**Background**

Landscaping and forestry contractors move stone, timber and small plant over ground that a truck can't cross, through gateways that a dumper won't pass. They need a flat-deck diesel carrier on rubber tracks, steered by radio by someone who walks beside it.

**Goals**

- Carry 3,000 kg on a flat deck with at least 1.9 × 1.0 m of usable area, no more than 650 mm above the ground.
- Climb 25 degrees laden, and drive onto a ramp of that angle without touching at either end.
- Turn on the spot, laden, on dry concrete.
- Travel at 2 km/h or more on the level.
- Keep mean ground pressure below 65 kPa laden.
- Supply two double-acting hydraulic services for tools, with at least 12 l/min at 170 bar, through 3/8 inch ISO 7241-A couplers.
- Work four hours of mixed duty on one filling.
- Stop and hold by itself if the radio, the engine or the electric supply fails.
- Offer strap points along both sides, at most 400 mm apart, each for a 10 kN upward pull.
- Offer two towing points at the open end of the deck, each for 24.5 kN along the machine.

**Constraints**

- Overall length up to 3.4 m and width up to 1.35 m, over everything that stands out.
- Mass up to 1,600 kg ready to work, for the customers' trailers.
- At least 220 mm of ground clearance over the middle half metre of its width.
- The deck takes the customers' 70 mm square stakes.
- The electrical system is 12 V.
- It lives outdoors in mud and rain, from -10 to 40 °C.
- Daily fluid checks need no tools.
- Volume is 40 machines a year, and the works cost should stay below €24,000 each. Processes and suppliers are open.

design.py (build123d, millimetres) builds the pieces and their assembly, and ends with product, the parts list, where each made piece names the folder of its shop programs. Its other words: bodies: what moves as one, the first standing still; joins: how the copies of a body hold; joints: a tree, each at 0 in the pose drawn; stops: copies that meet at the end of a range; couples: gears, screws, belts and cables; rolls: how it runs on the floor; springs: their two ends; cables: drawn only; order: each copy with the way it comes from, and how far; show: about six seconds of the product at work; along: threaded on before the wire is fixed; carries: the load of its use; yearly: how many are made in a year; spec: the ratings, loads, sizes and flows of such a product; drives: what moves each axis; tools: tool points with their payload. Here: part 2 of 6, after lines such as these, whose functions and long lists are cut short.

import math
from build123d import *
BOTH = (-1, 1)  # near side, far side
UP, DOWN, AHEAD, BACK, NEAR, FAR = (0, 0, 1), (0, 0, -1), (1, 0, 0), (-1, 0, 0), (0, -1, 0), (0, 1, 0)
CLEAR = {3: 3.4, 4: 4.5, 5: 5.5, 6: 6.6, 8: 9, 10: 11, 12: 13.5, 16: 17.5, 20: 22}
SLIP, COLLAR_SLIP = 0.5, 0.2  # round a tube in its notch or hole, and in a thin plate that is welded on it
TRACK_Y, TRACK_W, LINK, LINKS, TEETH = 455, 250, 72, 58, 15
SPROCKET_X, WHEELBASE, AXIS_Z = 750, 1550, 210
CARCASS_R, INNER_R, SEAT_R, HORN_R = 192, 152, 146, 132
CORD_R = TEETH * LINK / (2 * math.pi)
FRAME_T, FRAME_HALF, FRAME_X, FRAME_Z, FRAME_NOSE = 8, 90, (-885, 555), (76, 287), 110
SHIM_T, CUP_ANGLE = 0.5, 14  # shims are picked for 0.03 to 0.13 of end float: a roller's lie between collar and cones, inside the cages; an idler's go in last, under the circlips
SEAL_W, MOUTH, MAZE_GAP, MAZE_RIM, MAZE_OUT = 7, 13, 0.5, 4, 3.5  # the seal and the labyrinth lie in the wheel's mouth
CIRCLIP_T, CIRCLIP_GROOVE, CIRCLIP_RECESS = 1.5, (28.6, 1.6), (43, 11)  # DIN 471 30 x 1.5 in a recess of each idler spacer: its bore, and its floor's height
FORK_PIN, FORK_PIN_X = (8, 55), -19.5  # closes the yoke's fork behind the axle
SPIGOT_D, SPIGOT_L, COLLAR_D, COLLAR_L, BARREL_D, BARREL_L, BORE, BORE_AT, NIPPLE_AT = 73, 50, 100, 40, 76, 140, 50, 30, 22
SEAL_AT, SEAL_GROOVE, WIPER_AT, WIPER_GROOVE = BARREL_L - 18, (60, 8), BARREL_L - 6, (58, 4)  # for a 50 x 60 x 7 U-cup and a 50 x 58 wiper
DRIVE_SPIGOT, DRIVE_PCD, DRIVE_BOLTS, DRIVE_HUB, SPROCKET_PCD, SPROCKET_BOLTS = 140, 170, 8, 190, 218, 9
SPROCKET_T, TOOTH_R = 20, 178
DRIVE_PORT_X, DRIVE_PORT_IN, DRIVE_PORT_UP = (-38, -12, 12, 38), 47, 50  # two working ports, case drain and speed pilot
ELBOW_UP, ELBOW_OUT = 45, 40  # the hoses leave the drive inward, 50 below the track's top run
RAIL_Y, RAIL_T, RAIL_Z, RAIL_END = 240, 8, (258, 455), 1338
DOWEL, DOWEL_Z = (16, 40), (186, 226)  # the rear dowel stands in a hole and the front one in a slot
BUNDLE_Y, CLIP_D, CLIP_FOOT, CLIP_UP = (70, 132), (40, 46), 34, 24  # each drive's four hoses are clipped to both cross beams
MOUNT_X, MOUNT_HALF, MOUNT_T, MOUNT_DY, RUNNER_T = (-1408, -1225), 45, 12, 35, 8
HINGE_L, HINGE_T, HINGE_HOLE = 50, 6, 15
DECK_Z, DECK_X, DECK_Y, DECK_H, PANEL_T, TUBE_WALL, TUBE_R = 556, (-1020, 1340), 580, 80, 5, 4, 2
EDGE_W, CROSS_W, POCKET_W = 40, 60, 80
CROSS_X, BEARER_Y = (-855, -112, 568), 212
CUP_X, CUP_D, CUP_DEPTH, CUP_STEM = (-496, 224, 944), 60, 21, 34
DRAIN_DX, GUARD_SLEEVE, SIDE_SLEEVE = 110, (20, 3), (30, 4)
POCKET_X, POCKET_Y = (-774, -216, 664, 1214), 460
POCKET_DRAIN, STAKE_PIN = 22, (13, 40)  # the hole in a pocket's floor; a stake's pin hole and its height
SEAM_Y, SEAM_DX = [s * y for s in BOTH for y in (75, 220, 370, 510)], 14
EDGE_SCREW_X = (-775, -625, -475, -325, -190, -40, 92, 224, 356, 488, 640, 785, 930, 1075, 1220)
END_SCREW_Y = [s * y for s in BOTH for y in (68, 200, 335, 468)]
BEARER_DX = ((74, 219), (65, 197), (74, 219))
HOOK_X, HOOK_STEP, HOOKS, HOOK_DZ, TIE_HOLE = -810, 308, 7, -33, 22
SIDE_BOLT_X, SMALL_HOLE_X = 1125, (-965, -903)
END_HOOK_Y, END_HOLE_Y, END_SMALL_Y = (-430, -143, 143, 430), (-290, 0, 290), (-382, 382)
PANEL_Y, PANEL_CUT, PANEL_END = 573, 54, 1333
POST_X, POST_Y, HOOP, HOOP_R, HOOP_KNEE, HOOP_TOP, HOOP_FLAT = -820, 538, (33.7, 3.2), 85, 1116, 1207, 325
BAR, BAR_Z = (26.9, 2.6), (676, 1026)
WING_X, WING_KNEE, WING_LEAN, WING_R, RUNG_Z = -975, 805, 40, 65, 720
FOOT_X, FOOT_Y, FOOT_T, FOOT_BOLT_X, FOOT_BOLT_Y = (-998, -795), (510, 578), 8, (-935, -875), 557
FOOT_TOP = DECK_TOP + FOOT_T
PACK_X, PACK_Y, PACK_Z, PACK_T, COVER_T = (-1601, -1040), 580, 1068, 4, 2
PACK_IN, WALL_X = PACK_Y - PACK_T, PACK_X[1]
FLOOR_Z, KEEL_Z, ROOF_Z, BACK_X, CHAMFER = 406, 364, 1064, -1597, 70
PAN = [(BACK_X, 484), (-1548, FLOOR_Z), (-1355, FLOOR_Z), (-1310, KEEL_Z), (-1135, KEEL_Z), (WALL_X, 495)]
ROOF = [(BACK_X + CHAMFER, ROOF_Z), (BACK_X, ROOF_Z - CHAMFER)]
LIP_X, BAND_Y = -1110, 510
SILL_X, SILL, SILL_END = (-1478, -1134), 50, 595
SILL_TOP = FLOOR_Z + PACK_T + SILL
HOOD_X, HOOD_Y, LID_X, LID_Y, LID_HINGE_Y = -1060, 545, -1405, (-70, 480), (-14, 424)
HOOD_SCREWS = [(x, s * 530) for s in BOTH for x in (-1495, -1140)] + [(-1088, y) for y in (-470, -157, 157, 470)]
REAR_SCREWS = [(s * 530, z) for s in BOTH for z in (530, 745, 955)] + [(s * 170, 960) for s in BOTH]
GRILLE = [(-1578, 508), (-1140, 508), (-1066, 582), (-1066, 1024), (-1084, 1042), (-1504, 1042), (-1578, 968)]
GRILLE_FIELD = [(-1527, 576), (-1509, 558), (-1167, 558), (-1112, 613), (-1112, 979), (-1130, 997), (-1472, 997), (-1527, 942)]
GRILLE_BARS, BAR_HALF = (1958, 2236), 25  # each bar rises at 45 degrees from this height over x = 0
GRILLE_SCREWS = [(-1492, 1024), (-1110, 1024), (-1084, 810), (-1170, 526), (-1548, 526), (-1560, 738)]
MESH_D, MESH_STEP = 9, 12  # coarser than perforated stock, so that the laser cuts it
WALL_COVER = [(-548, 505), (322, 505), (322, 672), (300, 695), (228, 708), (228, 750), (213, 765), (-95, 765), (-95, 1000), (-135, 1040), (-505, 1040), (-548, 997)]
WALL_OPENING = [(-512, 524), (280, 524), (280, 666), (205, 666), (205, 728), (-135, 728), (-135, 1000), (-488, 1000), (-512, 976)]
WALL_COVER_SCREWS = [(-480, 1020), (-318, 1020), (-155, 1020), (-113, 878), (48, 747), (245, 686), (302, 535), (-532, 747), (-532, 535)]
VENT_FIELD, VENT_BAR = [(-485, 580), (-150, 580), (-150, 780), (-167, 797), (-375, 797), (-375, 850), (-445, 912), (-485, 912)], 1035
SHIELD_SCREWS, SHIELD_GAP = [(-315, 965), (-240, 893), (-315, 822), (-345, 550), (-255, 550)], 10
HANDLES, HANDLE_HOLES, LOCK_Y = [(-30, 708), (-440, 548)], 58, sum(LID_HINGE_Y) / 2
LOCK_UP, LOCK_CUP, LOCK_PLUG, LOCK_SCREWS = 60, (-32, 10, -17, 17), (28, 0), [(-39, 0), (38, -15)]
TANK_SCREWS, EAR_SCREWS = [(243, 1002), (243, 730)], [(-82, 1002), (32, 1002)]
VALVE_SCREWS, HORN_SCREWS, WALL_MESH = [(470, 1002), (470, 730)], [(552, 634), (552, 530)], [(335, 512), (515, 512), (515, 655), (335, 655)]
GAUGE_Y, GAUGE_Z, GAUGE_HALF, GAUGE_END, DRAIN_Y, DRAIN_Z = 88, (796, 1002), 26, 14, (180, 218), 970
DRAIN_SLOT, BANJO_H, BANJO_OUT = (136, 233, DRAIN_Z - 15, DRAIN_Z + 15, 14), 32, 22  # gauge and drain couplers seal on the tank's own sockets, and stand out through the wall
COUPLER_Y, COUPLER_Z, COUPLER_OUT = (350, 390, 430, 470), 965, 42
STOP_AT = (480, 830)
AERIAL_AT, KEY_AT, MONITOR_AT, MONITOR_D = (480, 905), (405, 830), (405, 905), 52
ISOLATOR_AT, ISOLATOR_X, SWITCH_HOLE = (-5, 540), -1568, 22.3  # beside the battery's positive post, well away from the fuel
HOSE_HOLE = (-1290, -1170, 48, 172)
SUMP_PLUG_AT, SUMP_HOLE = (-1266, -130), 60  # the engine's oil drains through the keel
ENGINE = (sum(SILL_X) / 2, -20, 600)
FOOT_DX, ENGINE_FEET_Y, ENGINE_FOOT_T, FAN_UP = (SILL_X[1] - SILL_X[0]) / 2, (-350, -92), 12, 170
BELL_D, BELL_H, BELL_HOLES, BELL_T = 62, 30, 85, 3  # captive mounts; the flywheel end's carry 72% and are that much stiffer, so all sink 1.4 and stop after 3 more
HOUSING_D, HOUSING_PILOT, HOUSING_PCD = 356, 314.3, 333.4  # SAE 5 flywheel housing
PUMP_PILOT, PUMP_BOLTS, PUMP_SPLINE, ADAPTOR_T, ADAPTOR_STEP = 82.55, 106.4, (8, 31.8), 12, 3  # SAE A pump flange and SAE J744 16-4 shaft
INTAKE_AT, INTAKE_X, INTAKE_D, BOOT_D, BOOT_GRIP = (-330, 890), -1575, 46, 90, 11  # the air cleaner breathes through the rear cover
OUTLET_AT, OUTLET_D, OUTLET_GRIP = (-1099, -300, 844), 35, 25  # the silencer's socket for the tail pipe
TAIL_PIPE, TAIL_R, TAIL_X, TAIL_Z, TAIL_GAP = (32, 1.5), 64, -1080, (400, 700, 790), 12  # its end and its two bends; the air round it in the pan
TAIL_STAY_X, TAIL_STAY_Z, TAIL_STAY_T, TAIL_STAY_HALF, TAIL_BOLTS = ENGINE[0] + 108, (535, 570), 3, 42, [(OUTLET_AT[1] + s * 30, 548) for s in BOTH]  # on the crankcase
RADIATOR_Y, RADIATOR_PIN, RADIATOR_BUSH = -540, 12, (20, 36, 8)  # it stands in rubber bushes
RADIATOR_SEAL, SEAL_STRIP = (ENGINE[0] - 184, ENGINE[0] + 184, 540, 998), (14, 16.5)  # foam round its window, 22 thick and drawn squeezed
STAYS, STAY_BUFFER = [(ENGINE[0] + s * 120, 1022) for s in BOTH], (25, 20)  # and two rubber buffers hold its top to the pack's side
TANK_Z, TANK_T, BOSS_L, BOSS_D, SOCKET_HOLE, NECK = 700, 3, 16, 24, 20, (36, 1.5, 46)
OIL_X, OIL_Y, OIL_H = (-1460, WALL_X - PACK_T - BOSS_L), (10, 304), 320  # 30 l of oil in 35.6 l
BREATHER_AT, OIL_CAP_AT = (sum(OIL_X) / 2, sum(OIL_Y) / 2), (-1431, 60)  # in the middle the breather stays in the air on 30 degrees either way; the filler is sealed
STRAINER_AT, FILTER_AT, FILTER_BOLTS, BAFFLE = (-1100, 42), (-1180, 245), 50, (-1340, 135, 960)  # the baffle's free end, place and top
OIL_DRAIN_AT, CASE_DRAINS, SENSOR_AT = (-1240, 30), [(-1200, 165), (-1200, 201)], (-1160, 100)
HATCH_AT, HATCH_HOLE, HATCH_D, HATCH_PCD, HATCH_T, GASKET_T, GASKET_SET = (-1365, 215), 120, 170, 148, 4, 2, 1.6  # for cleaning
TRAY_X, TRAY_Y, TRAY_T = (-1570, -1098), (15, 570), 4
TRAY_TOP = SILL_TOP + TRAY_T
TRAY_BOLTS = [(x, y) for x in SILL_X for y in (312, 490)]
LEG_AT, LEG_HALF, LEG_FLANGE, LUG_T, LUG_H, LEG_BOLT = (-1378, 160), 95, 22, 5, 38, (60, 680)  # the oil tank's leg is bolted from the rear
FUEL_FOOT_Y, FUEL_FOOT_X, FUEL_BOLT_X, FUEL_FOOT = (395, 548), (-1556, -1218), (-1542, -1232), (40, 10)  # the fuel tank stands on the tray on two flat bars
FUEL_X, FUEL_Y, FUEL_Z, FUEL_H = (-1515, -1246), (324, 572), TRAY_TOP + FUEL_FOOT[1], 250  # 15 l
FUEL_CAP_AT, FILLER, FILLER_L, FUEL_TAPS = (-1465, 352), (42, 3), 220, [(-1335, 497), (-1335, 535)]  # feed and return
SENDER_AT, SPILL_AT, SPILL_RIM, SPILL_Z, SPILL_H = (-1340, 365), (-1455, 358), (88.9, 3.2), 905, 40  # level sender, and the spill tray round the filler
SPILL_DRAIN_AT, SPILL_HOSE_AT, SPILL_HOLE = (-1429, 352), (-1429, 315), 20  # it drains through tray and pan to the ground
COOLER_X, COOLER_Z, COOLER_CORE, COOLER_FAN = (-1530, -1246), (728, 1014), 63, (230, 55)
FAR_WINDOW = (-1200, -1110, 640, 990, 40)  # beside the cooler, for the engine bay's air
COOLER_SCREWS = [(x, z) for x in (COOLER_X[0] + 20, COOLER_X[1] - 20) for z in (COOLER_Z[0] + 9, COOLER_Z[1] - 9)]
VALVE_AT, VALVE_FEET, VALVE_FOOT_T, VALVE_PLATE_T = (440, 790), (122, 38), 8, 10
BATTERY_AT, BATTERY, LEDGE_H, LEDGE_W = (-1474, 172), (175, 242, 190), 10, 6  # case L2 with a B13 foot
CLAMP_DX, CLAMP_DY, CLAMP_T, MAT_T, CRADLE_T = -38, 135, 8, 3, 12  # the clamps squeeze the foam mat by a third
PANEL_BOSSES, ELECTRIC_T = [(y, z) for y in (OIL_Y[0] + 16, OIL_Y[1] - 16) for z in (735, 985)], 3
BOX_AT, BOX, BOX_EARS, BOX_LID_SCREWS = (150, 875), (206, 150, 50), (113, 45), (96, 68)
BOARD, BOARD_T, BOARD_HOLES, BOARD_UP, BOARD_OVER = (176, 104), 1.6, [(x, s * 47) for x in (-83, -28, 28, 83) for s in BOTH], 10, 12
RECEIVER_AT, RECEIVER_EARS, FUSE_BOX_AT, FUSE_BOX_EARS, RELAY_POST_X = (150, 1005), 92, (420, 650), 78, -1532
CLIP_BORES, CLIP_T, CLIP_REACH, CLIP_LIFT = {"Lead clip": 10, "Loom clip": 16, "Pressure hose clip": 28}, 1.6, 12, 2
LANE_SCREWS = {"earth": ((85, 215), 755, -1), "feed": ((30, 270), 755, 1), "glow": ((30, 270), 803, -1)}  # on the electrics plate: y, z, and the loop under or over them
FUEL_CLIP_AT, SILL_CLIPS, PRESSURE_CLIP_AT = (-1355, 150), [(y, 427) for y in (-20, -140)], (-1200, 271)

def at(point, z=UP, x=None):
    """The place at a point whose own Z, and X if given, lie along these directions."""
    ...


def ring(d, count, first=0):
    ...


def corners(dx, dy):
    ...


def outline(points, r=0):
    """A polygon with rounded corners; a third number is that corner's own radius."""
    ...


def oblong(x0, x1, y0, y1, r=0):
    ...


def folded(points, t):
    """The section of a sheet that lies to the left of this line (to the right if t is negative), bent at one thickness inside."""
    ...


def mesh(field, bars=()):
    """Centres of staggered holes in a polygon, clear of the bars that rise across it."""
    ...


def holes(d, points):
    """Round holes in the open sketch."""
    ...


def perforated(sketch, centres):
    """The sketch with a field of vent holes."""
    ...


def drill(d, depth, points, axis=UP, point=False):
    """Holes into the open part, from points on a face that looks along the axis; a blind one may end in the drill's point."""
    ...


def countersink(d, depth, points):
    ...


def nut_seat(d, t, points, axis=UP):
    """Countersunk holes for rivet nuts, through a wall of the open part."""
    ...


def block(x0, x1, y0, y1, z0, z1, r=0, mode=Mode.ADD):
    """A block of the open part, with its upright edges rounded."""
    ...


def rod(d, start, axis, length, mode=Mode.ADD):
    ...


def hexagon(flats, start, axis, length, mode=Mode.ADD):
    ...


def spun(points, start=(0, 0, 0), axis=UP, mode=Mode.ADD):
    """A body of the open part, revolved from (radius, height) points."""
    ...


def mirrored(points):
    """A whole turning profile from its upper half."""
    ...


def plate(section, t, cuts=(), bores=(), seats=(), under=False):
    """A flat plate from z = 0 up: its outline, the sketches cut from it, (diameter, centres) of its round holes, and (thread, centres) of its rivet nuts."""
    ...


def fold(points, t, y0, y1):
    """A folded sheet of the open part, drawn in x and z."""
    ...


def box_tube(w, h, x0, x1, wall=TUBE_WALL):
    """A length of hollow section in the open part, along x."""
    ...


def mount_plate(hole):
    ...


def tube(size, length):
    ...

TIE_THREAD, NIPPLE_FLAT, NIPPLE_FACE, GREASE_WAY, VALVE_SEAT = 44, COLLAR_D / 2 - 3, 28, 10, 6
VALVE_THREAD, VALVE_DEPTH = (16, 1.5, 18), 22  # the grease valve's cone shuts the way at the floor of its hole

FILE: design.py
def make_sprocket():
    tooth = [(SEAT_R - 2, -19, 0), (162, -13, 20), (TOOTH_R, -6, 4), (TOOTH_R, 6, 4), (162, 13, 20), (SEAT_R - 2, 19, 0)]
    with BuildPart() as p:
        with BuildSketch():
            Circle(SEAT_R)
            with PolarLocations(0, TEETH):
                add(outline(tooth))
            Circle((DRIVE_HUB + 0.1) / 2, mode=Mode.SUBTRACT)
            holes(CLEAR[12], ring(SPROCKET_PCD, SPROCKET_BOLTS))
        extrude(amount=SPROCKET_T)
    return p.part


# ---------------------------------------------------------------- Deck

EDGE_Y, EDGE_END = DECK_Y - EDGE_W / 2, DECK_X[1] - POCKET_W
HOOK = [(-36, 0, 5), (36, 0, 5), (20, 24, 22), (-20, 24, 22)]  # the cut-out that a strap's hook takes
HOOKS_X = [HOOK_X + HOOK_STEP * k for k in range(HOOKS)]
BAYS = [(a + CROSS_W / 2, b) for a, b in zip(CROSS_X, [x - CROSS_W / 2 for x in CROSS_X[1:]] + [DECK_X[1] - EDGE_W])]
BEARER_SCREW_X = [[x + s * d for s in BOTH for d in steps] for x, steps in zip(CUP_X, BEARER_DX)]
DECK_SCREWS = ([(x, s * EDGE_Y) for s in BOTH for x in EDGE_SCREW_X] + [(x, s * BEARER_Y) for s in BOTH for row in BEARER_SCREW_X for x in row]
               + [(x + s * SEAM_DX, y) for x in CROSS_X[1:] for s in BOTH for y in SEAM_Y] + [(CROSS_X[0] - SEAM_DX, y) for y in SEAM_Y if abs(y) < POCKET_Y]
               + [(DECK_X[1] - EDGE_W / 2, y) for y in END_SCREW_Y])


def pierce_edge(hooks, rounds, smalls):
    """Hook cut-outs and tie holes in the outer wall of an edge rail."""
    face = -EDGE_W / 2
    for x in hooks:
        extrude(at((x, face, HOOK_DZ), NEAR) * outline(HOOK), TUBE_WALL, dir=FAR, mode=Mode.SUBTRACT)
    drill(TIE_HOLE, TUBE_WALL, [(x, face, 0) for x in rounds], NEAR)
    drill(11, TUBE_WALL, [(x, face, 0) for x in smalls], NEAR)


def make_side_rail():
    with BuildPart() as p:
        box_tube(EDGE_W, DECK_H, DECK_X[0], EDGE_END)
        pierce_edge(HOOKS_X, [x + HOOK_STEP / 2 for x in HOOKS_X], SMALL_HOLE_X)
        drill(CLEAR[20], TUBE_WALL, [(SIDE_BOLT_X, -EDGE_W / 2, 0)], NEAR)
        drill(SIDE_SLEEVE[0] + SLIP, TUBE_WALL, [(SIDE_BOLT_X, EDGE_W / 2, 0)], FAR)
        nut_seat(6, TUBE_WALL, [(x, 0, DECK_H / 2) for x in EDGE_SCREW_X])
        drill(CLEAR[12], TUBE_WALL, [(x, EDGE_Y - FOOT_BOLT_Y, DECK_H / 2) for x in FOOT_BOLT_X])
        drill(GUARD_SLEEVE[0] + SLIP, TUBE_WALL, [(x, EDGE_Y - FOOT_BOLT_Y, -DECK_H / 2) for x in FOOT_BOLT_X], DOWN)
    return p.part


def make_guard_sleeve():
    return tube(GUARD_SLEEVE, DECK_H - TUBE_WALL)


def make_side_sleeve():
    return tube(SIDE_SLEEVE, EDGE_W - TUBE_WALL)


def make_far_side_rail():
    with BuildPart() as p:
        add(mirror(make_side_rail(), Plane.XZ, mode=Mode.PRIVATE))
    return p.part


def make_end_rail():
    half = DECK_Y - POCKET_W
    with BuildPart() as p:
        box_tube(EDGE_W, DECK_H, -half, half)
        pierce_edge(END_HOOK_Y, END_HOLE_Y, END_SMALL_Y)
        nut_seat(6, TUBE_WALL, [(y, 0, DECK_H / 2) for y in END_SCREW_Y])
    return p.part


def make_cross_bearer():
    half = DECK_Y - EDGE_W
    with BuildPart() as p:
        box_tube(CROSS_W, DECK_H, -half, half)
        nut_seat(6, TUBE_WALL, [(y, s * SEAM_DX, DECK_H / 2) for y in SEAM_Y for s in BOTH])
        drill(10, TUBE_WALL, [(0, 0, -DECK_H / 2)], DOWN)  # drain
    return p.part


def bearer(bay):
    with BuildPart() as p:
        box_tube(POCKET_W, DECK_H, *BAYS[bay])
        drill(CUP_D + 1, TUBE_WALL, [(CUP_X[bay], 0, DECK_H / 2)])
        drill(CLEAR[16] + 0.5, DECK_H, [(CUP_X[bay], 0, DECK_H / 2)])
        nut_seat(6, TUBE_WALL, [(x, 0, DECK_H / 2) for x in BEARER_SCREW_X[bay]])
        drill(10, TUBE_WALL, [(CUP_X[bay] + DRAIN_DX, 0, -DECK_H / 2)], DOWN)
    return p.part


def make_rear_bearer():
    return bearer(0)


def make_middle_bearer():
    return bearer(1)


def make_front_bearer():
    return bearer(2)


def stub(w, h, length):
    with BuildPart() as p:
        box_tube(w, h, 0, length)
    return p.part


def make_stake_pocket():
    with BuildPart() as p:
        box_tube(POCKET_W, POCKET_W, 0, DECK_H)
        drill(STAKE_PIN[0], POCKET_W, [(STAKE_PIN[1], 0, POCKET_W / 2)])
    return p.part


def make_pocket_floor():
    """A stake stands on it, 56 above the track; its hole drains the pocket."""
    half = POCKET_W / 2 - TUBE_WALL
    return plate(oblong(-half, half, -half, half, 5), PANEL_T, bores=[(POCKET_DRAIN, [(0, 0)])])


def make_corner_socket():
    return stub(POCKET_W, POCKET_W, DECK_H + PANEL_T)


def make_pocket_spacer():
    return stub(DECK_Y - EDGE_W - POCKET_Y - POCKET_W / 2, CROSS_W, DECK_H - 12)


def deck_panel(half):
    """A panel from the corners of its far half."""
    x0, x1, bore = half[0][0], half[-1][0], POCKET_W / 2 - TUBE_WALL
    pockets = [oblong(x - bore, x + bore, s * POCKET_Y - bore, s * POCKET_Y + bore, 3) for x in POCKET_X for s in BOTH if x0 < x < x1]
    with BuildPart() as p:
        add(plate(outline(mirrored(half), 3), PANEL_T, pockets, [(CUP_D + 6, [(x, s * BEARER_Y) for x in CUP_X for s in BOTH if x0 < x < x1])]))
        countersink(6, PANEL_T, [(x, y, PANEL_T) for x, y in DECK_SCREWS if x0 < x < x1])
    return p.part


def make_rear_panel():
    x0, x1, y = CROSS_X[0] - CROSS_W / 2, CROSS_X[1] - 1, FOOT_Y[0] - 2
    return deck_panel([(x0, y), (FOOT_X[1] + 3, y), (FOOT_X[1] + 3, PANEL_Y), (x1 - PANEL_CUT, PANEL_Y), (x1, PANEL_Y - PANEL_CUT)])


def make_middle_panel():
    x0, x1 = CROSS_X[1] + 1, CROSS_X[2] - 1
    return deck_panel([(x0, PANEL_Y - PANEL_CUT), (x0 + PANEL_CUT, PANEL_Y), (x1 - PANEL_CUT, PANEL_Y), (x1, PANEL_Y - PANEL_CUT)])


def make_front_panel():
    x0, x, y = CROSS_X[2] + 1, EDGE_END - 3, DECK_Y - POCKET_W - 3
    return deck_panel([(x0, PANEL_Y - PANEL_CUT), (x0 + PANEL_CUT, PANEL_Y), (x, PANEL_Y), (x, y), (PANEL_END, y)])


CUP_H = DECK_H + PANEL_T - TUBE_WALL
CUP_OUTSIDE = [(CUP_STEM / 2 - 1, 0), (CUP_STEM / 2, 1), (CUP_STEM / 2, CUP_H - CUP_DEPTH - 18), (CUP_D / 2, CUP_H - CUP_DEPTH - 5), (CUP_D / 2, CUP_H)]
CUP_BORE = 50


def make_deck_cup():
    with BuildPart() as p:
        spun([(0, 0), *CUP_OUTSIDE, (0, CUP_H)])
        drill(CUP_BORE, CUP_DEPTH, [(0, 0, CUP_H)])
        drill(CLEAR[16], CUP_H, [(0, 0, CUP_H)])
    return p.part


# ---------------------------------------------------------------- Guard

COPE_END = 7  # a coped tube is sawn this far short of the upright's centre
HOOP_PATH = [(-POST_Y, FOOT_TOP), (-POST_Y, HOOP_KNEE), (-HOOP_FLAT, HOOP_TOP), (HOOP_FLAT, HOOP_TOP), (POST_Y, HOOP_KNEE), (POST_Y, FOOT_TOP)]
WING_PATH = [(WING_X - POST_X, FOOT_TOP), (WING_X - POST_X, WING_KNEE), (0, WING_KNEE + (POST_X - WING_X) / math.tan(math.radians(WING_LEAN)))]


def bent_tube(points, radius, size):
    """Round tube in the open part, along a line in x and z that starts upward."""
    with BuildLine(Plane.XZ) as path:
        FilletPolyline(*points, radius=radius)
    with BuildSketch(Plane.XY.offset(points[0][1])) as section:
        with Locations((points[0][0], 0)):
            Circle(size[0] / 2)
            Circle(size[0] / 2 - size[1], mode=Mode.SUBTRACT)
    sweep(section.sketch, path.wire())


def make_guard_hoop():
    with BuildPart() as p:
        bent_tube(HOOP_PATH, HOOP_R, HOOP)
    return p.part


def make_guard_wing():
    with BuildPart() as p:
        bent_tube(WING_PATH, WING_R, BAR)
        rod(HOOP[0], (0, 0, WING_KNEE), UP, HOOP_TOP - WING_KNEE, Mode.SUBTRACT)
    return p.part


def coped_bar(length, first, second):
    """Tube between the centres of two uprights, coped to their diameters."""
    with BuildPart() as p:
        rod(BAR[0], (COPE_END, 0, 0), AHEAD, length - 2 * COPE_END)
        rod(BAR[0] - 2 * BAR[1], (0, 0, 0), AHEAD, length, Mode.SUBTRACT)
        for x, d in ((0, first), (length, second)):
            rod(d, (x, 0, -BAR[0]), UP, 2 * BAR[0], Mode.SUBTRACT)
    return p.part


def make_guard_rail():
    return coped_bar(2 * POST_Y, HOOP[0], HOOP[0])


def make_guard_rung():
    return coped_bar(POST_X - WING_X, BAR[0], HOOP[0])


def make_guard_foot():
    vents = [(x, POST_Y) for x in (WING_X, POST_X)]
    return plate(oblong(*FOOT_X, *FOOT_Y, 8), FOOT_T, bores=[(CLEAR[12], [(x, FOOT_BOLT_Y) for x in FOOT_BOLT_X]), (10, vents)])


# ---------------------------------------------------------------- Power pack shell

def pack_side(s, windows, screws):
    """Side s, with its air windows and the countersunk screws that lie under its grille."""
    x0 = PACK_X[0]
    edge = outline([(x0, 482), (-1552, FLOOR_Z - 2), (-1357, FLOOR_Z - 2), (-1312, KEEL_Z - 2), (-1134, KEEL_Z - 2), (WALL_X + 2, 494), (WALL_X + 2, PACK_Z), (x0 + 66, PACK_Z), (x0, PACK_Z - 66)], 10)
    half = SILL / 2 + SLIP
    sills = [oblong(x - half, x + half, SILL_TOP - SILL, SILL_TOP + 2 * SLIP, 6) for x in SILL_X]
    with BuildPart() as p:
        add(plate(edge, PACK_T, [*windows, *sills], [(16, [(-1290, 396), (-1230, 396)])], [(8, GRILLE_SCREWS)], s > 0))
        countersink(6, PACK_T, [at((x, z, PACK_T * (s < 0)), (0, 0, -s)) for x, z in screws])
    return p.part


def make_pack_side():
    """Its window lies inside the radiator's seal, so all the fan's air comes from outside."""
    x0, x1, z0, z1 = RADIATOR_SEAL
    land = SEAL_STRIP[0] + 1
    return pack_side(-1, [oblong(x0 + land, x1 - land, z0 + land, z1 - land, 12)], STAYS)


def make_far_pack_side():
    """The oil cooler covers the rear window, so all its air comes from outside."""
    (x0, x1), (z0, z1) = COOLER_X, COOLER_Z
    return pack_side(1, [oblong(x0 + 6, x1 - 6, z0 + 18, z1 - 18, 12), oblong(*FAR_WINDOW)], COOLER_SCREWS)


SLOPE = (Vector(PAN[-1][0], 0, PAN[-1][1]) - Vector(PAN[-2][0], 0, PAN[-2][1])).normalized()
EXHAUST_HOLE = at(Vector(PAN[-2][0], OUTLET_AT[1], PAN[-2][1]) + SLOPE * ((TAIL_X - PAN[-2][0] + SLOPE.Z * PACK_T / 2) / SLOPE.X), (SLOPE.Z, 0, -SLOPE.X), SLOPE)
MOUNT_BOLTS = [(x, s * (RAIL_Y - RAIL_T / 2) + dy * MOUNT_DY, z) for s in BOTH for x, z in zip(MOUNT_X, (FLOOR_Z, KEEL_Z)) for dy in BOTH]


def make_pack_pan():
    with BuildPart() as p:
        fold(PAN, PACK_T, -PACK_IN, PACK_IN)
        drill(CLEAR[12], PACK_T, MOUNT_BOLTS, DOWN)
        block(*HOSE_HOLE, KEEL_Z, KEEL_Z + PACK_T, 20, Mode.SUBTRACT)
        drill(SUMP_HOLE, PACK_T, [(*SUMP_PLUG_AT, KEEL_Z)], DOWN)
        drill(SOCKET_HOLE, PACK_T, [(*OIL_DRAIN_AT, KEEL_Z)], DOWN)
        drill(SPILL_HOLE, PACK_T, [(*SPILL_HOSE_AT, FLOOR_Z)], DOWN)
        wide = TAIL_PIPE[0] + 2 * TAIL_GAP
        long = round((wide + SLOPE.Z * PACK_T) / SLOPE.X / 2)
        extrude(EXHAUST_HOLE * oblong(-long, long, -wide / 2 - 2, wide / 2 + 2, wide / 2), PACK_T, both=True, mode=Mode.SUBTRACT)
    return p.part


def on_wall(points, x=WALL_X):
    return [(x, y, z) for y, z in points]


GAUGE_AND_DRAINS = [(GAUGE_Y, z) for z in GAUGE_Z] + [(y, DRAIN_Z) for y in DRAIN_Y]
COUPLERS = [(y, COUPLER_Z) for y in COUPLER_Y]
WALL_SCREWS = TANK_SCREWS + EAR_SCREWS + VALVE_SCREWS + HORN_SCREWS


def make_pack_wall():
    with BuildPart() as p:
        fold([(WALL_X, PAN[-1][1] + 2.5), (WALL_X, ROOF_Z), (LIP_X, ROOF_Z)], PACK_T, -PACK_IN, PACK_IN)
        extrude(Plane.YZ.offset(WALL_X) * outline(WALL_OPENING, 12), PACK_T, dir=BACK, mode=Mode.SUBTRACT)
        nut_seat(8, PACK_T, on_wall(WALL_COVER_SCREWS), AHEAD)
        drill(CLEAR[8], PACK_T, on_wall(WALL_SCREWS), AHEAD)
        for window in (oblong(GAUGE_Y - GAUGE_HALF - 2, GAUGE_Y + GAUGE_HALF + 2, GAUGE_Z[0] - GAUGE_END - 2, GAUGE_Z[1] + GAUGE_END + 2, GAUGE_HALF - 2), oblong(*DRAIN_SLOT)):
            extrude(Plane.YZ.offset(WALL_X) * window, PACK_T, dir=BACK, mode=Mode.SUBTRACT)
        drill(18.5, PACK_T, on_wall(COUPLERS), AHEAD)
        drill(7, PACK_T, on_wall(mesh(WALL_MESH)), AHEAD)
        nut_seat(8, PACK_T, [(x, y, ROOF_Z) for x, y in HOOD_SCREWS if x > LIP_X])
    return p.part


def make_pack_band():
    half, mid = (PACK_IN - BAND_Y) / 2, (PACK_IN + BAND_Y) / 2
    with BuildPart() as p:
        fold([(LIP_X, ROOF_Z), *ROOF, (BACK_X, PAN[0][1] + 4)], PACK_T, -half, half)
        nut_seat(8, PACK_T, [(x, y + mid, ROOF_Z) for x, y in HOOD_SCREWS if x < LIP_X and y < 0])
        nut_seat(8, PACK_T, [(BACK_X, y + mid, z) for y, z in REAR_SCREWS if y < -BAND_Y], BACK)
    return p.part


def make_far_pack_band():
    with BuildPart() as p:
        add(mirror(make_pack_band(), Plane.XZ, mode=Mode.PRIVATE))
    return p.part


def make_rear_rail():
    x, z = ROOF[1]
    with BuildPart() as p:
        fold([(x + 18, z + 18), (x, z), (x, z - 54)], PACK_T, -BAND_Y, BAND_Y)
        nut_seat(8, PACK_T, on_wall([s for s in REAR_SCREWS if abs(s[0]) < BAND_Y], BACK_X), BACK)
    return p.part


def make_switch_plate():
    """Holds stop button, key switch, engine monitor and aerial behind the rear cover, which comes off without them."""
    return plate(oblong(365, BAND_Y + 10, 795, 952, 8), PACK_T, bores=[(SWITCH_HOLE, [STOP_AT, KEY_AT]), (12.5, [AERIAL_AT]), (MONITOR_D + SLIP, [MONITOR_AT])])


MOUNT_HOLES = [ENGINE[1] + y + s * BELL_HOLES / 2 for y in ENGINE_FEET_Y for s in BOTH]


def pack_sill(clips=()):
    """x runs across the machine, and y toward its rear."""
    with BuildPart() as p:
        box_tube(SILL, SILL, -SILL_END, SILL_END)
        nut_seat(8, TUBE_WALL, [(y, 0, SILL / 2) for y in MOUNT_HOLES + sorted({y for _, y in TRAY_BOLTS})])
        if clips:
            nut_seat(8, TUBE_WALL, [(y, -SILL / 2, z - SILL_TOP + SILL / 2) for y, z in clips], NEAR)
        drill(RADIATOR_BUSH[0], TUBE_WALL, [(RADIATOR_Y, 0, SILL / 2)])
    return p.part


def make_rear_sill():
    return pack_sill(SILL_CLIPS)


def make_pack_sill():
    return pack_sill()


def make_pack_foot():
    return mount_plate(12)


def make_pack_runner():
    """Stands on the feet, over a chassis rail, and ties both sills to them."""
    rear, front, floor, keel, top = SILL_X[0] + SILL / 2, SILL_X[1] - SILL / 2, FLOOR_Z + PACK_T + MOUNT_T, KEEL_Z + PACK_T + MOUNT_T, SILL_TOP - 6
    under = [(rear, floor, 0), (PAN[2][0], floor, 12), (PAN[3][0] + 6, keel, 12), (front + 14, keel), (front + 36, SILL_TOP - SILL, 0), (front, SILL_TOP - SILL, 0)]
    return plate(outline(under + [(front, top, 0), (front - 40, top), (front - 64, 432, 12), (rear + 68, 432, 12), (rear + 44, top), (rear, top, 0)], 4), RUNNER_T)


def make_side_grille():
    with BuildPart() as p:
        with BuildSketch(mode=Mode.PRIVATE) as blank:
            add(outline(GRILLE, 14))
            holes(CLEAR[8], GRILLE_SCREWS)
        extrude(perforated(blank.sketch, mesh(GRILLE_FIELD, GRILLE_BARS)), COVER_T, dir=UP, clean=False)
    return p.part


HANDLE_SCREWS = [(y + s * HANDLE_HOLES, z) for y, z in HANDLES for s in BOTH]


def make_wall_cover():
    with BuildPart() as p:
        with BuildSketch(mode=Mode.PRIVATE) as blank:
            add(outline(WALL_COVER, 12))
            holes(CLEAR[8], WALL_COVER_SCREWS)
            holes(CLEAR[6], HANDLE_SCREWS + SHIELD_SCREWS)
        extrude(perforated(blank.sketch, mesh(VENT_FIELD, [VENT_BAR])), COVER_T, dir=UP, clean=False)
    return p.part


def make_heat_shield():
    """Screens the silencer, and with its tongue the tail pipe; it passes the wall's opening with the cover."""
    edge = [(-420, 805), (-360, 805), (-360, 528), (-240, 528), (-240, 805), (-150, 805), (-150, 985), (-420, 985)]
    return plate(outline(edge, 12), COVER_T, bores=[(CLEAR[6], SHIELD_SCREWS)])


def make_rear_cover():
    """The bay's air leaves by the louvres, well under the engine's intake."""
    louvres = [oblong(y - 90, y + 90, z - 4, z + 4, 3) for y in (-390, -180) for z in range(520, 790, 20)]
    intake = mesh([(INTAKE_AT[0] + y, INTAKE_AT[1] + z) for y, z in ring(BOOT_D - 14, 12)])
    return plate(oblong(-HOOD_Y, HOOD_Y, 492, 988, 14), COVER_T, louvres, [(CLEAR[8], REAR_SCREWS), (50, [STOP_AT, KEY_AT, AERIAL_AT]), (62, [ISOLATOR_AT, MONITOR_AT]), (MESH_D, intake)])


def lid_outline(gap):
    x, y0, y1, cut = LID_X - 1 + gap, LID_Y[0] - gap, LID_Y[1] + gap, 20
    return outline([(BACK_X - 20, y0), (x - cut, y0, 8), (x, y0 + cut, 8), (x, y1 - cut, 8), (x - cut, y1, 8), (BACK_X - 20, y1)])


def hinge_holes(way):
    return [(LID_X + way * HINGE_HOLE, y + s * HINGE_HOLE, ROOF_Z + COVER_T) for y in LID_HINGE_Y for s in BOTH]

def make_hood():
    cut = 48
    with BuildPart() as p:
        fold([(HOOD_X, ROOF_Z), *ROOF], -COVER_T, -HOOD_Y, HOOD_Y)
        plan = outline(mirrored([(BACK_X - 20, HOOD_Y), (HOOD_X - cut, HOOD_Y, 12), (HOOD_X, HOOD_Y - cut, 12)]))
        extrude(Plane.XY.offset(PACK_Z) * plan, 2 * CHAMFER, dir=DOWN, mode=Mode.INTERSECT)
        extrude(Plane.XY.offset(PACK_Z) * lid_outline(2), 2 * CHAMFER, dir=DOWN, mode=Mode.SUBTRACT)
        drill(CLEAR[8], COVER_T, [(x, y, ROOF_Z + COVER_T) for x, y in HOOD_SCREWS])
        drill(CLEAR[5], COVER_T, hinge_holes(1))
    return p.part


LID_NORMAL = Vector(-1, 0, 1).normalized()
LOCK = at(Vector(BACK_X, LOCK_Y, ROOF_Z - CHAMFER) + Vector(1, 0, 1).normalized() * LOCK_UP, tuple(LID_NORMAL), FAR)  # on the lid's inner face; its y runs down the slope


def make_service_lid():
    with BuildPart() as p:
        fold([(LID_X, ROOF_Z), *ROOF], -COVER_T, *LID_Y)
        extrude(Plane.XY.offset(PACK_Z) * lid_outline(0), 2 * CHAMFER, dir=DOWN, mode=Mode.INTERSECT)
        drill(CLEAR[5], COVER_T, hinge_holes(-1))
        extrude(LOCK * oblong(*[v + math.copysign(0.4, v) for v in LOCK_CUP], 5), 2 * COVER_T, both=True, mode=Mode.SUBTRACT)
        for d, points in ((19.5, [LOCK_PLUG]), (CLEAR[5], LOCK_SCREWS)):
            drill(d, COVER_T, [(LOCK * Pos(x, y, COVER_T)).position for x, y in points], tuple(LID_NORMAL))
    return p.part


# ---------------------------------------------------------------- Tray, tanks and brackets

LEG_BOLTS = [(LEG_AT[1] + s * LEG_BOLT[0], LEG_BOLT[1]) for s in BOTH]
FUEL_BOLTS = [(x, y) for y in FUEL_FOOT_Y for x in FUEL_BOLT_X]
RELAY_SCREWS = [(FUSE_BOX_AT[0] + s * FUSE_BOX_EARS, FUSE_BOX_AT[1]) for s in BOTH]


def make_equipment_tray():
    """A tongue at its rear corner carries the isolator."""
    (x0, x1), (y0, y1), (a, b, c, d), housing = TRAY_X, TRAY_Y, HOSE_HOLE, ENGINE[0] - 122
    tongue = [(x0, ISOLATOR_AT[0] - 55), (x0 + 45, ISOLATOR_AT[0] - 55), (x0 + 45, y0)]
    edge = outline([*tongue, (housing, y0), (housing, c), (a, c), (a, d), (b, d), (b, y0), (x1, y0), (x1, y1), (x0, y1)], 12)
    return plate(edge, TRAY_T, bores=[(CLEAR[8], TRAY_BOLTS), (SPILL_HOLE, [SPILL_HOSE_AT])], seats=[(8, FUEL_BOLTS + [FUEL_CLIP_AT, PRESSURE_CLIP_AT])])


def make_isolator_post():
    y, z = ISOLATOR_AT
    return plate(outline([(y - 42, TRAY_TOP), (y + 26, TRAY_TOP), (y + 26, z + 32, 10), (y - 26, z + 32, 10)]), TRAY_T, bores=[(SWITCH_HOLE, [ISOLATOR_AT])])


def make_relay_post():
    """Its foot stands between the fuel tank's bars."""
    (y, z), half, foot = FUSE_BOX_AT, FUSE_BOX_EARS + 14, (FUEL_FOOT_Y[0] + 25, FUEL_FOOT_Y[1] - 26)
    edge = [(foot[0], TRAY_TOP, 0), (foot[1], TRAY_TOP, 0), (foot[1], z + 20), (y - half, z + 20), (y - half, z - 20), (foot[0], z - 90, 30)]
    return plate(outline(edge, 10), TRAY_T, seats=[(6, RELAY_SCREWS)], under=True)


def make_tank_leg():
    """An upright channel, welded on the tray; y runs across the machine from its middle."""
    with BuildPart() as p:
        extrude(folded([(LEG_FLANGE, LEG_HALF), (0, LEG_HALF), (0, -LEG_HALF), (LEG_FLANGE, -LEG_HALF)], TANK_T), TANK_Z - TRAY_TOP, dir=UP)
        nut_seat(8, TANK_T, [(0, s * LEG_BOLT[0], LEG_BOLT[1] - TRAY_TOP) for s in BOTH], BACK)
    return p.part


def make_tank_lug():
    y, low = LEG_AT[1], TANK_Z - LUG_H
    return plate(outline([(y - LEG_HALF, TANK_Z), (y - LEG_HALF, low, 8), (y + LEG_HALF, low, 8), (y + LEG_HALF, TANK_Z)]), LUG_T, bores=[(CLEAR[8], LEG_BOLTS)])


def make_tank_ear():
    (y0, z), (y1, _) = EAR_SCREWS
    return plate(oblong(y0 - 14, y1 + 20, z - 13, z + 13, 6), BOSS_L, bores=[(8, EAR_SCREWS)])


FLOOR_SOCKETS = [OIL_DRAIN_AT, *CASE_DRAINS, SENSOR_AT]


def make_oil_tank_shell():
    """Bottom and both ends; the sides and the top are welded on."""
    top = TANK_Z + OIL_H - TANK_T
    with BuildPart() as p:
        fold([(OIL_X[0], top), (OIL_X[0], TANK_Z), (OIL_X[1], TANK_Z), (OIL_X[1], top)], TANK_T, OIL_Y[0] + TANK_T, OIL_Y[1] - TANK_T)
        drill(SOCKET_HOLE, TANK_T, on_wall(GAUGE_AND_DRAINS, OIL_X[1]), AHEAD)
        drill(NECK[0] + 2, TANK_T, [(*STRAINER_AT, TANK_Z)], DOWN)
        drill(SOCKET_HOLE, TANK_T, [(x, y, TANK_Z) for x, y in FLOOR_SOCKETS], DOWN)
    return p.part


def make_oil_tank_side():
    top = TANK_Z + OIL_H - TANK_T
    return plate(outline([(OIL_X[0], TANK_Z, 2 * TANK_T), (OIL_X[1], TANK_Z, 2 * TANK_T), (OIL_X[1], top), (OIL_X[0], top)]), TANK_T)


def make_tank_baffle():
    """Returning oil has to go round its free end to reach the strainer; its cut corner clears the shell's bend."""
    x0, x1, low, cut = BAFFLE[0], OIL_X[1] - TANK_T, TANK_Z + TANK_T, 12
    return plate(outline([(x0, low), (x1 - cut, low), (x1, low + cut), (x1, BAFFLE[2] - 10), (x1 - 10, BAFFLE[2]), (x0, BAFFLE[2], 40)]), TANK_T)


FILTER_SCREWS = [(FILTER_AT[0] + s * FILTER_BOLTS, FILTER_AT[1]) for s in BOTH]
HATCH_SCREWS = [(HATCH_AT[0] + x, HATCH_AT[1] + y) for x, y in ring(HATCH_PCD, 6)]


def make_oil_tank_top():
    return plate(oblong(*OIL_X, *OIL_Y, 2), TANK_T, bores=[(NECK[0] + 2, [BREATHER_AT, OIL_CAP_AT]), (68, [FILTER_AT]), (HATCH_HOLE, [HATCH_AT])], seats=[(6, FILTER_SCREWS + HATCH_SCREWS)])


def hatch_plate(t, bores=()):
    return plate(Circle(HATCH_D / 2), t, bores=[(CLEAR[6], ring(HATCH_PCD, 6)), *bores])


def make_tank_hatch():
    return hatch_plate(HATCH_T)


def make_hatch_gasket():
    return hatch_plate(GASKET_T, [(HATCH_HOLE, [(0, 0)])])


FUEL_TOP, FUEL_INSIDE = FUEL_Z + FUEL_H, (FUEL_Y[0] + TANK_T, FUEL_Y[1] - TANK_T)


def make_fuel_tank_shell():
    """Rear end and bottom. The top with the front end is a second angle, and both are welded between the sides."""
    with BuildPart() as p:
        fold([(FUEL_X[0], FUEL_TOP - TANK_T), (FUEL_X[0], FUEL_Z), (FUEL_X[1], FUEL_Z)], TANK_T, *FUEL_INSIDE)
    return p.part


def make_fuel_tank_top():
    with BuildPart() as p:
        fold([(FUEL_X[1], FUEL_Z + TANK_T), (FUEL_X[1], FUEL_TOP), (FUEL_X[0], FUEL_TOP)], TANK_T, *FUEL_INSIDE)
        drill(FILLER[0] - 2 * FILLER[1], TANK_T, [(*FUEL_CAP_AT, FUEL_TOP)])
        drill(NECK[0] + 2, TANK_T, [(*SENDER_AT, FUEL_TOP)])
    return p.part


def fuel_tank_side(bores=()):
    return plate(outline([(FUEL_X[0], FUEL_Z, 2 * TANK_T), (FUEL_X[1], FUEL_Z), (FUEL_X[1], FUEL_TOP, 2 * TANK_T), (FUEL_X[0], FUEL_TOP)]), TANK_T, bores=bores)


def make_fuel_tank_side():
    return fuel_tank_side()


def make_fuel_tap_side():
    return fuel_tank_side([(SOCKET_HOLE, FUEL_TAPS)])


def make_fuel_tank_foot():
    half = FUEL_FOOT[0] / 2
    return plate(oblong(*FUEL_FOOT_X, -half, half, 6), FUEL_FOOT[1], bores=[(CLEAR[8], [(x, 0) for x in FUEL_BOLT_X])])


def make_filler_pipe():
    return tube(FILLER, FILLER_L)


def make_spill_tray():
    """A floor round the filler pipe, with the hole for its drain."""
    return plate(Pos(SPILL_AT) * Circle(SPILL_RIM[0] / 2 + 2), TANK_T, bores=[(FILLER[0] + COLLAR_SLIP, [FUEL_CAP_AT]), (SOCKET_HOLE, [SPILL_DRAIN_AT])])


def make_spill_rim():
    return tube(SPILL_RIM, SPILL_H)


def sleeve(bore, d, spigot=0):
    """A tapped sleeve that is welded on a tank; a spigot sets it in its hole."""
    foot = [(bore / 2, -TANK_T), (spigot / 2, -TANK_T), (spigot / 2, 0)] if spigot else [(bore / 2, 0)]
    with BuildPart() as p:
        spun([*foot, (d / 2, 0), (d / 2, BOSS_L - 1), (d / 2 - 1, BOSS_L), (bore / 2, BOSS_L)])
    return p.part


def make_tank_boss():
    return sleeve(8, BOSS_D)


SOCKET_SPIGOT = SOCKET_HOLE - 0.3


def make_tank_socket():
    return sleeve(12, BOSS_D, SOCKET_SPIGOT)


def make_tank_neck():
    return sleeve(NECK[0], NECK[2])


VALVE_BOLTS = [(VALVE_AT[0] + a, VALVE_AT[1] + b) for a, b in corners(*VALVE_FEET)]


def make_valve_plate():
    return plate(oblong(306, 574, 712, 1020, 12), VALVE_PLATE_T, [oblong(328, 492, COUPLER_Z - 21, COUPLER_Z + 21, 18)], [(8, VALVE_SCREWS + VALVE_BOLTS)])


def make_battery_frame():
    x, y, wide, end = BATTERY[0] / 2 + 0.3, BATTERY[1] / 2 + 0.3, 8, CLAMP_DY + 13
    edge = [(-x - wide, y + wide), (CLAMP_DX - 20, y + wide), (CLAMP_DX - 20, end), (CLAMP_DX + 20, end), (CLAMP_DX + 20, y + wide), (x + wide, y + wide)]
    return plate(outline(mirrored(edge), 6), CRADLE_T, [oblong(-x, x, -y, y, 5)], [(8, [(CLAMP_DX, s * CLAMP_DY) for s in BOTH])])


def make_battery_clamp():
    return plate(oblong(-20, 20, BATTERY[1] / 2 - LEDGE_W + 1 - CLAMP_DY, 13, 4), CLAMP_T, bores=[(CLEAR[8], [(0, 0)])])


BOX_SCREWS = [(BOX_AT[0] + a, BOX_AT[1] + b) for a, b in corners(*BOX_EARS)]
RECEIVER_SCREWS = [(RECEIVER_AT[0] + s * RECEIVER_EARS, RECEIVER_AT[1]) for s in BOTH]
LEAD_SCREWS = [(y, z) for ys, z, _ in LANE_SCREWS.values() for y in ys]


def make_electrics_plate():
    return plate(oblong(*OIL_Y, 718, 1022, 10), ELECTRIC_T, bores=[(CLEAR[8], PANEL_BOSSES)], seats=[(6, BOX_SCREWS + RECEIVER_SCREWS), (8, LEAD_SCREWS)], under=True)


def make_pump_adaptor():
    with BuildPart() as p:
        rod(HOUSING_D, (0, 0, 0), DOWN, ADAPTOR_T)
        rod(HOUSING_PILOT - 0.1, (0, 0, 0), UP, ADAPTOR_STEP)
        top = ADAPTOR_STEP
        drill(PUMP_PILOT, top + ADAPTOR_T, [(0, 0, top)])
        drill(10, top + ADAPTOR_T, [(s * PUMP_BOLTS / 2, 0, top) for s in BOTH])
        drill(CLEAR[10], ADAPTOR_T, [(x, y, 0) for x, y in ring(HOUSING_PCD, 8, 22.5)])
    return p.part


TAIL_PATH = [(TAIL_X, TAIL_Z[0]), (TAIL_X, TAIL_Z[1]), (OUTLET_AT[0], TAIL_Z[2]), (OUTLET_AT[0], OUTLET_AT[2] + OUTLET_GRIP)]


def make_tail_pipe():
    with BuildPart() as p:
        bent_tube(TAIL_PATH, TAIL_R, TAIL_PIPE)
    return p.part


def make_tail_pipe_stay():
    """Ties the tail pipe to the engine, and gives as the hot pipe grows; y is from the pipe."""
    (low, top), half, nose = TAIL_STAY_Z, TAIL_STAY_HALF, TAIL_PIPE[0] / 2 + 6
    with BuildPart() as p:
        fold([(TAIL_STAY_X, low), (TAIL_STAY_X, top), (TAIL_X + nose, top)], -TAIL_STAY_T, -half, half)
        plan = outline(mirrored([(TAIL_STAY_X - 1, half), (TAIL_STAY_X + 20, half, 20), (TAIL_X + nose - 1, nose, 16)]))
        extrude(Plane.XY.offset(low) * plan, top - low, dir=UP, mode=Mode.INTERSECT)
        drill(TAIL_PIPE[0] + COLLAR_SLIP, TAIL_STAY_T, [(TAIL_X, 0, top)])
        drill(CLEAR[8], TAIL_STAY_T, [(TAIL_STAY_X, y - OUTLET_AT[1], z) for y, z in TAIL_BOLTS], BACK)
    return p.part


def make_controller_board():
    return plate(oblong(-BOARD[0] / 2, BOARD[0] / 2, -BOARD[1] / 2, BOARD[1] / 2, 3), BOARD_T, bores=[(3.2, BOARD_HOLES)])


# ---------------------------------------------------------------- Bought: tracks, drives and bearings

def link_place(k):
    """Where link k lies round the loop: Z points outward from the line through the wheel centres. Link 0 is a sprocket window."""
    arc = math.pi * CORD_R
    s = (k * (2 * WHEELBASE + 2 * arc) / LINKS + arc / 2) % (2 * WHEELBASE + 2 * arc)
    back, s = divmod(s, WHEELBASE + arc)
    angle = min(s, arc) / CORD_R - math.pi / 2 + back * math.pi
    x = (WHEELBASE / 2 - max(s - arc, 0)) * (1 - 2 * back)
    return at((x, 0, 0), (math.cos(angle), 0, math.sin(angle)), (math.sin(angle), 0, -math.cos(angle)))


def tread_block(s):
    def level(z, half):
        return Plane.XY.offset(z) * outline([(-half - 26, s * 17), (half - 26, s * 17), (half, s * TRACK_W / 2), (-half, s * TRACK_W / 2)])

    with BuildPart() as p:
        loft([level(165, 54), level(AXIS_Z, 36)], ruled=True)
    return p.part


def core_bar():
    with BuildPart() as p:
        with BuildSketch(Plane.YZ):
            add(outline([(-31, 156), (-28, HORN_R), (-18, HORN_R), (-14, SEAT_R), (14, SEAT_R), (18, HORN_R), (28, HORN_R), (31, 156)]))
        extrude(amount=11, both=True)
    return p.part


def make_track_belt():
    treads, bar = [tread_block(s) for s in BOTH], core_bar()
    with BuildPart() as p:
        with BuildSketch(Plane.XZ):
            SlotCenterToCenter(WHEELBASE, 2 * CARCASS_R)
            SlotCenterToCenter(WHEELBASE, 2 * INNER_R, mode=Mode.SUBTRACT)
        extrude(amount=TRACK_W / 2, both=True)
        add([link_place(k + 0.5) * treads[k % 2] for k in range(LINKS)])
        with BuildSketch(Plane.XZ):
            SlotCenterToCenter(WHEELBASE + 60, 2 * AXIS_Z + 60)
            SlotCenterToCenter(WHEELBASE, 2 * AXIS_Z, mode=Mode.SUBTRACT)
        extrude(amount=TRACK_W, both=True, mode=Mode.SUBTRACT)
        with Locations(*[link_place(k) * Pos(0, 0, CORD_R) for k in range(LINKS)]):
            Box(40, 28, 60, mode=Mode.SUBTRACT)
        add([link_place(k + 0.5) * bar for k in range(LINKS)])
    return p.part


HUB_FLANGE = FRAME_HALF - SPROCKET_T / 2
DRIVE_PORTS = [(x, DRIVE_PORT_UP, -DRIVE_PORT_IN) for x in DRIVE_PORT_X]


def make_drive_motor():
    with BuildPart() as p:
        r = (DRIVE_SPIGOT - 0.06) / 2
        spun([(0, -58), (64, -58), (67, -55), (67, -22), (r, -19), (r, 0), (100, 0), (100, 18), (60, 18), (60, 125), (70, 125), (70, 145), (0, 145)])
        block(-70, 70, DRIVE_PORT_UP, 70, -58, -28, mode=Mode.SUBTRACT)
        drill(12, 18, [(x, y, 0) for x, y in ring(DRIVE_PCD, DRIVE_BOLTS, 22.5)], DOWN)
        drill(14, 12, DRIVE_PORTS, FAR)
    return p.part


def make_drive_hub():
    r, z = DRIVE_HUB / 2, HUB_FLANGE
    with BuildPart() as p:
        spun([(60.1, 18.2), (r, 18.2), (r, z - 16), (122, z - 16), (122, z), (r, z), (r, 168), (r - 4, 172), (88, 172), (88, 170), (85, 170), (85, 176), (83, 178), (0, 178),
              (0, 145.2), (70.1, 145.2), (70.1, 124.8), (60.1, 124.8)])
        drill(12, 16, [(x, y, z) for x, y in ring(SPROCKET_PCD, SPROCKET_BOLTS)])
        for x, y in ring(144, 4)[:2] + ring(144, 4)[3:]:  # fill, level and drain plugs
            drill(16, 1, [(x, y, 178)])
            hexagon(7, (x, y, 178), DOWN, 6, Mode.SUBTRACT)
    return p.part


def race(bore, d, wide):
    with BuildPart() as p:
        spun([(bore / 2, 0), (d / 2, 0), (d / 2, wide), (bore / 2, wide)])
    return p.part


def raceway(size, z):
    """The radius of a taper roller bearing's cup at this height over its back."""
    return (size[0] + size[1]) / 4 + 1.3 + z * math.tan(math.radians(CUP_ANGLE))


def inner_ring(size):
    """The cone, with its rollers and cage as one solid."""
    bore, d, wide, cone, cup = size
    nose, rib = wide - cone, (bore + d) / 4
    with BuildPart() as p:
        spun([(bore / 2, nose), (raceway(size, nose) - 0.05, nose), (raceway(size, cup) - 0.05, cup), (rib, cup + 1), (rib, wide), (bore / 2, wide)])
    return p.part


def outer_ring(size):
    r, cup = size[1] / 2, size[4]
    with BuildPart() as p:
        spun([(raceway(size, 0), 0), (r, 0), (r, cup), (raceway(size, cup), cup)])
    return p.part


def make_idler_circlip():
    r = CIRCLIP_GROOVE[0] / 2
    with BuildPart() as p:
        with BuildSketch():
            with Locations((0, -0.7)):
                Circle(r + 2.8)
            add(oblong(-6, 6, r - 2, r + 5, 2))
            Circle(r, mode=Mode.SUBTRACT)
            add(oblong(-1, 1, 0, r + 6), mode=Mode.SUBTRACT)
            holes(2, [(s * 3.5, r + 2.5) for s in BOTH])
        extrude(amount=CIRCLIP_T)
    return p.part


def shaft_seal(bore, d):
    with BuildPart() as p:
        spun([(bore / 2, 1), (bore / 2 + 2, 1), (bore / 2 + 2, SEAL_W - 2), (d / 2 - 2, SEAL_W - 2), (d / 2 - 2, 0), (d / 2, 0), (d / 2, SEAL_W - 1), (d / 2 - 1, SEAL_W), (bore / 2, SEAL_W)])
    return p.part


def make_rod_seal():
    """A U-cup whose lips look toward the grease."""
    r, w, high = BORE / 2, (SEAL_GROOVE[0] - BORE) / 2, SEAL_GROOVE[1] - 1
    with BuildPart() as p:
        spun([(r + 0.2, 0), (r + w - 0.2, 0), (r + w + 0.3, high - 1), (r + w - 0.6, high), (r + w - 1.5, high), (r + w / 2, high / 2), (r + 1.5, high), (r + 0.6, high), (r - 0.4, high - 1)])
    return p.part


def make_rod_wiper():
    r, (groove, wide) = BORE / 2, WIPER_GROOVE
    with BuildPart() as p:
        spun([(r + 0.5, 0), (groove / 2, 0), (groove / 2, wide), (r - 0.2, wide)])
    return p.part


def make_grease_valve():
    """Its nipple takes the grease gun. One turn lifts its cone, and the grease creeps out along the groove in its thread."""
    d, _, thread = VALVE_THREAD
    seat = VALVE_SEAT / 2
    with BuildPart() as p:
        spun([(0, -VALVE_DEPTH - 1), (seat - 1, -VALVE_DEPTH - 1), (seat + 3, 3 - VALVE_DEPTH), (seat + 3, 2 - thread), (d / 2, 2 - thread), (d / 2, 1), (4, 1), (4, 12), (2.4, 13), (2.4, 15), (3.25, 16.5), (2, 19.5), (0, 19.5)])
        hexagon(19, (0, 0, 1), UP, 9)
        block(d / 2 - 1.5, d / 2, -1, 1, -thread, 1, mode=Mode.SUBTRACT)
    return p.part


def make_fork_pin():
    return tube((FORK_PIN[0], 1.5), FORK_PIN[1])


def make_frame_dowel():
    (d, length), lead = DOWEL, 1.6
    with BuildPart() as p:
        spun([(0, 0), (d / 2 - lead, 0), (d / 2, lead), (d / 2, length - lead), (d / 2 - lead, length), (0, length)])
    return p.part


def make_hose_elbow():
    """Its swivel nut lets it point along x, wherever the stud tightens."""
    with BuildPart() as p:
        spun([(0, -10), (7, -10), (7, ELBOW_UP + 7, 4), (0, ELBOW_UP + 7)])
        for z in (0, 12):
            hexagon(17, (0, 0, z), UP, 8)
        rod(12, (0, 0, ELBOW_UP), AHEAD, ELBOW_OUT)
        rod(18, (14, 0, ELBOW_UP), AHEAD, ELBOW_OUT - 14)
    return p.part


def hose_clip(bore, d, reach, up, wide, t, screw):
    """From the screw's hole in its foot; the loop's axis lies along y."""
    centre = (reach, -wide / 2, up)
    with BuildPart() as p:
        block(-screw - 2, reach, -wide / 2, wide / 2, 0, t)
        rod(d, centre, FAR, wide)
        rod(bore, centre, FAR, wide, Mode.SUBTRACT)
        drill(CLEAR[screw], t, [(0, 0, t)])
    return p.part


def make_hose_clip():
    return hose_clip(*CLIP_D, CLIP_FOOT, CLIP_UP, 15, 2, 6)


def loop_centre(name):
    """From a clip's screw to the middle of its loop."""
    r = CLIP_BORES[name] / 2
    return Vector(r + CLIP_REACH, 0, r + CLIP_LIFT)


def pack_clip(name):
    bore, centre = CLIP_BORES[name], loop_centre(name)
    return hose_clip(bore, bore + 2 * CLIP_T, centre.X, centre.Z, 20, CLIP_T, 8)


# ---------------------------------------------------------------- Bought: engine and pump drive (y along the crankshaft)

ENGINE_FOOT_Z = SILL_TOP + BELL_H - ENGINE[2]
BELT_Y, CRANK_PULLEY, FAN_PULLEY, ALTERNATOR = -432, 55, 45, (112, 150, 30)
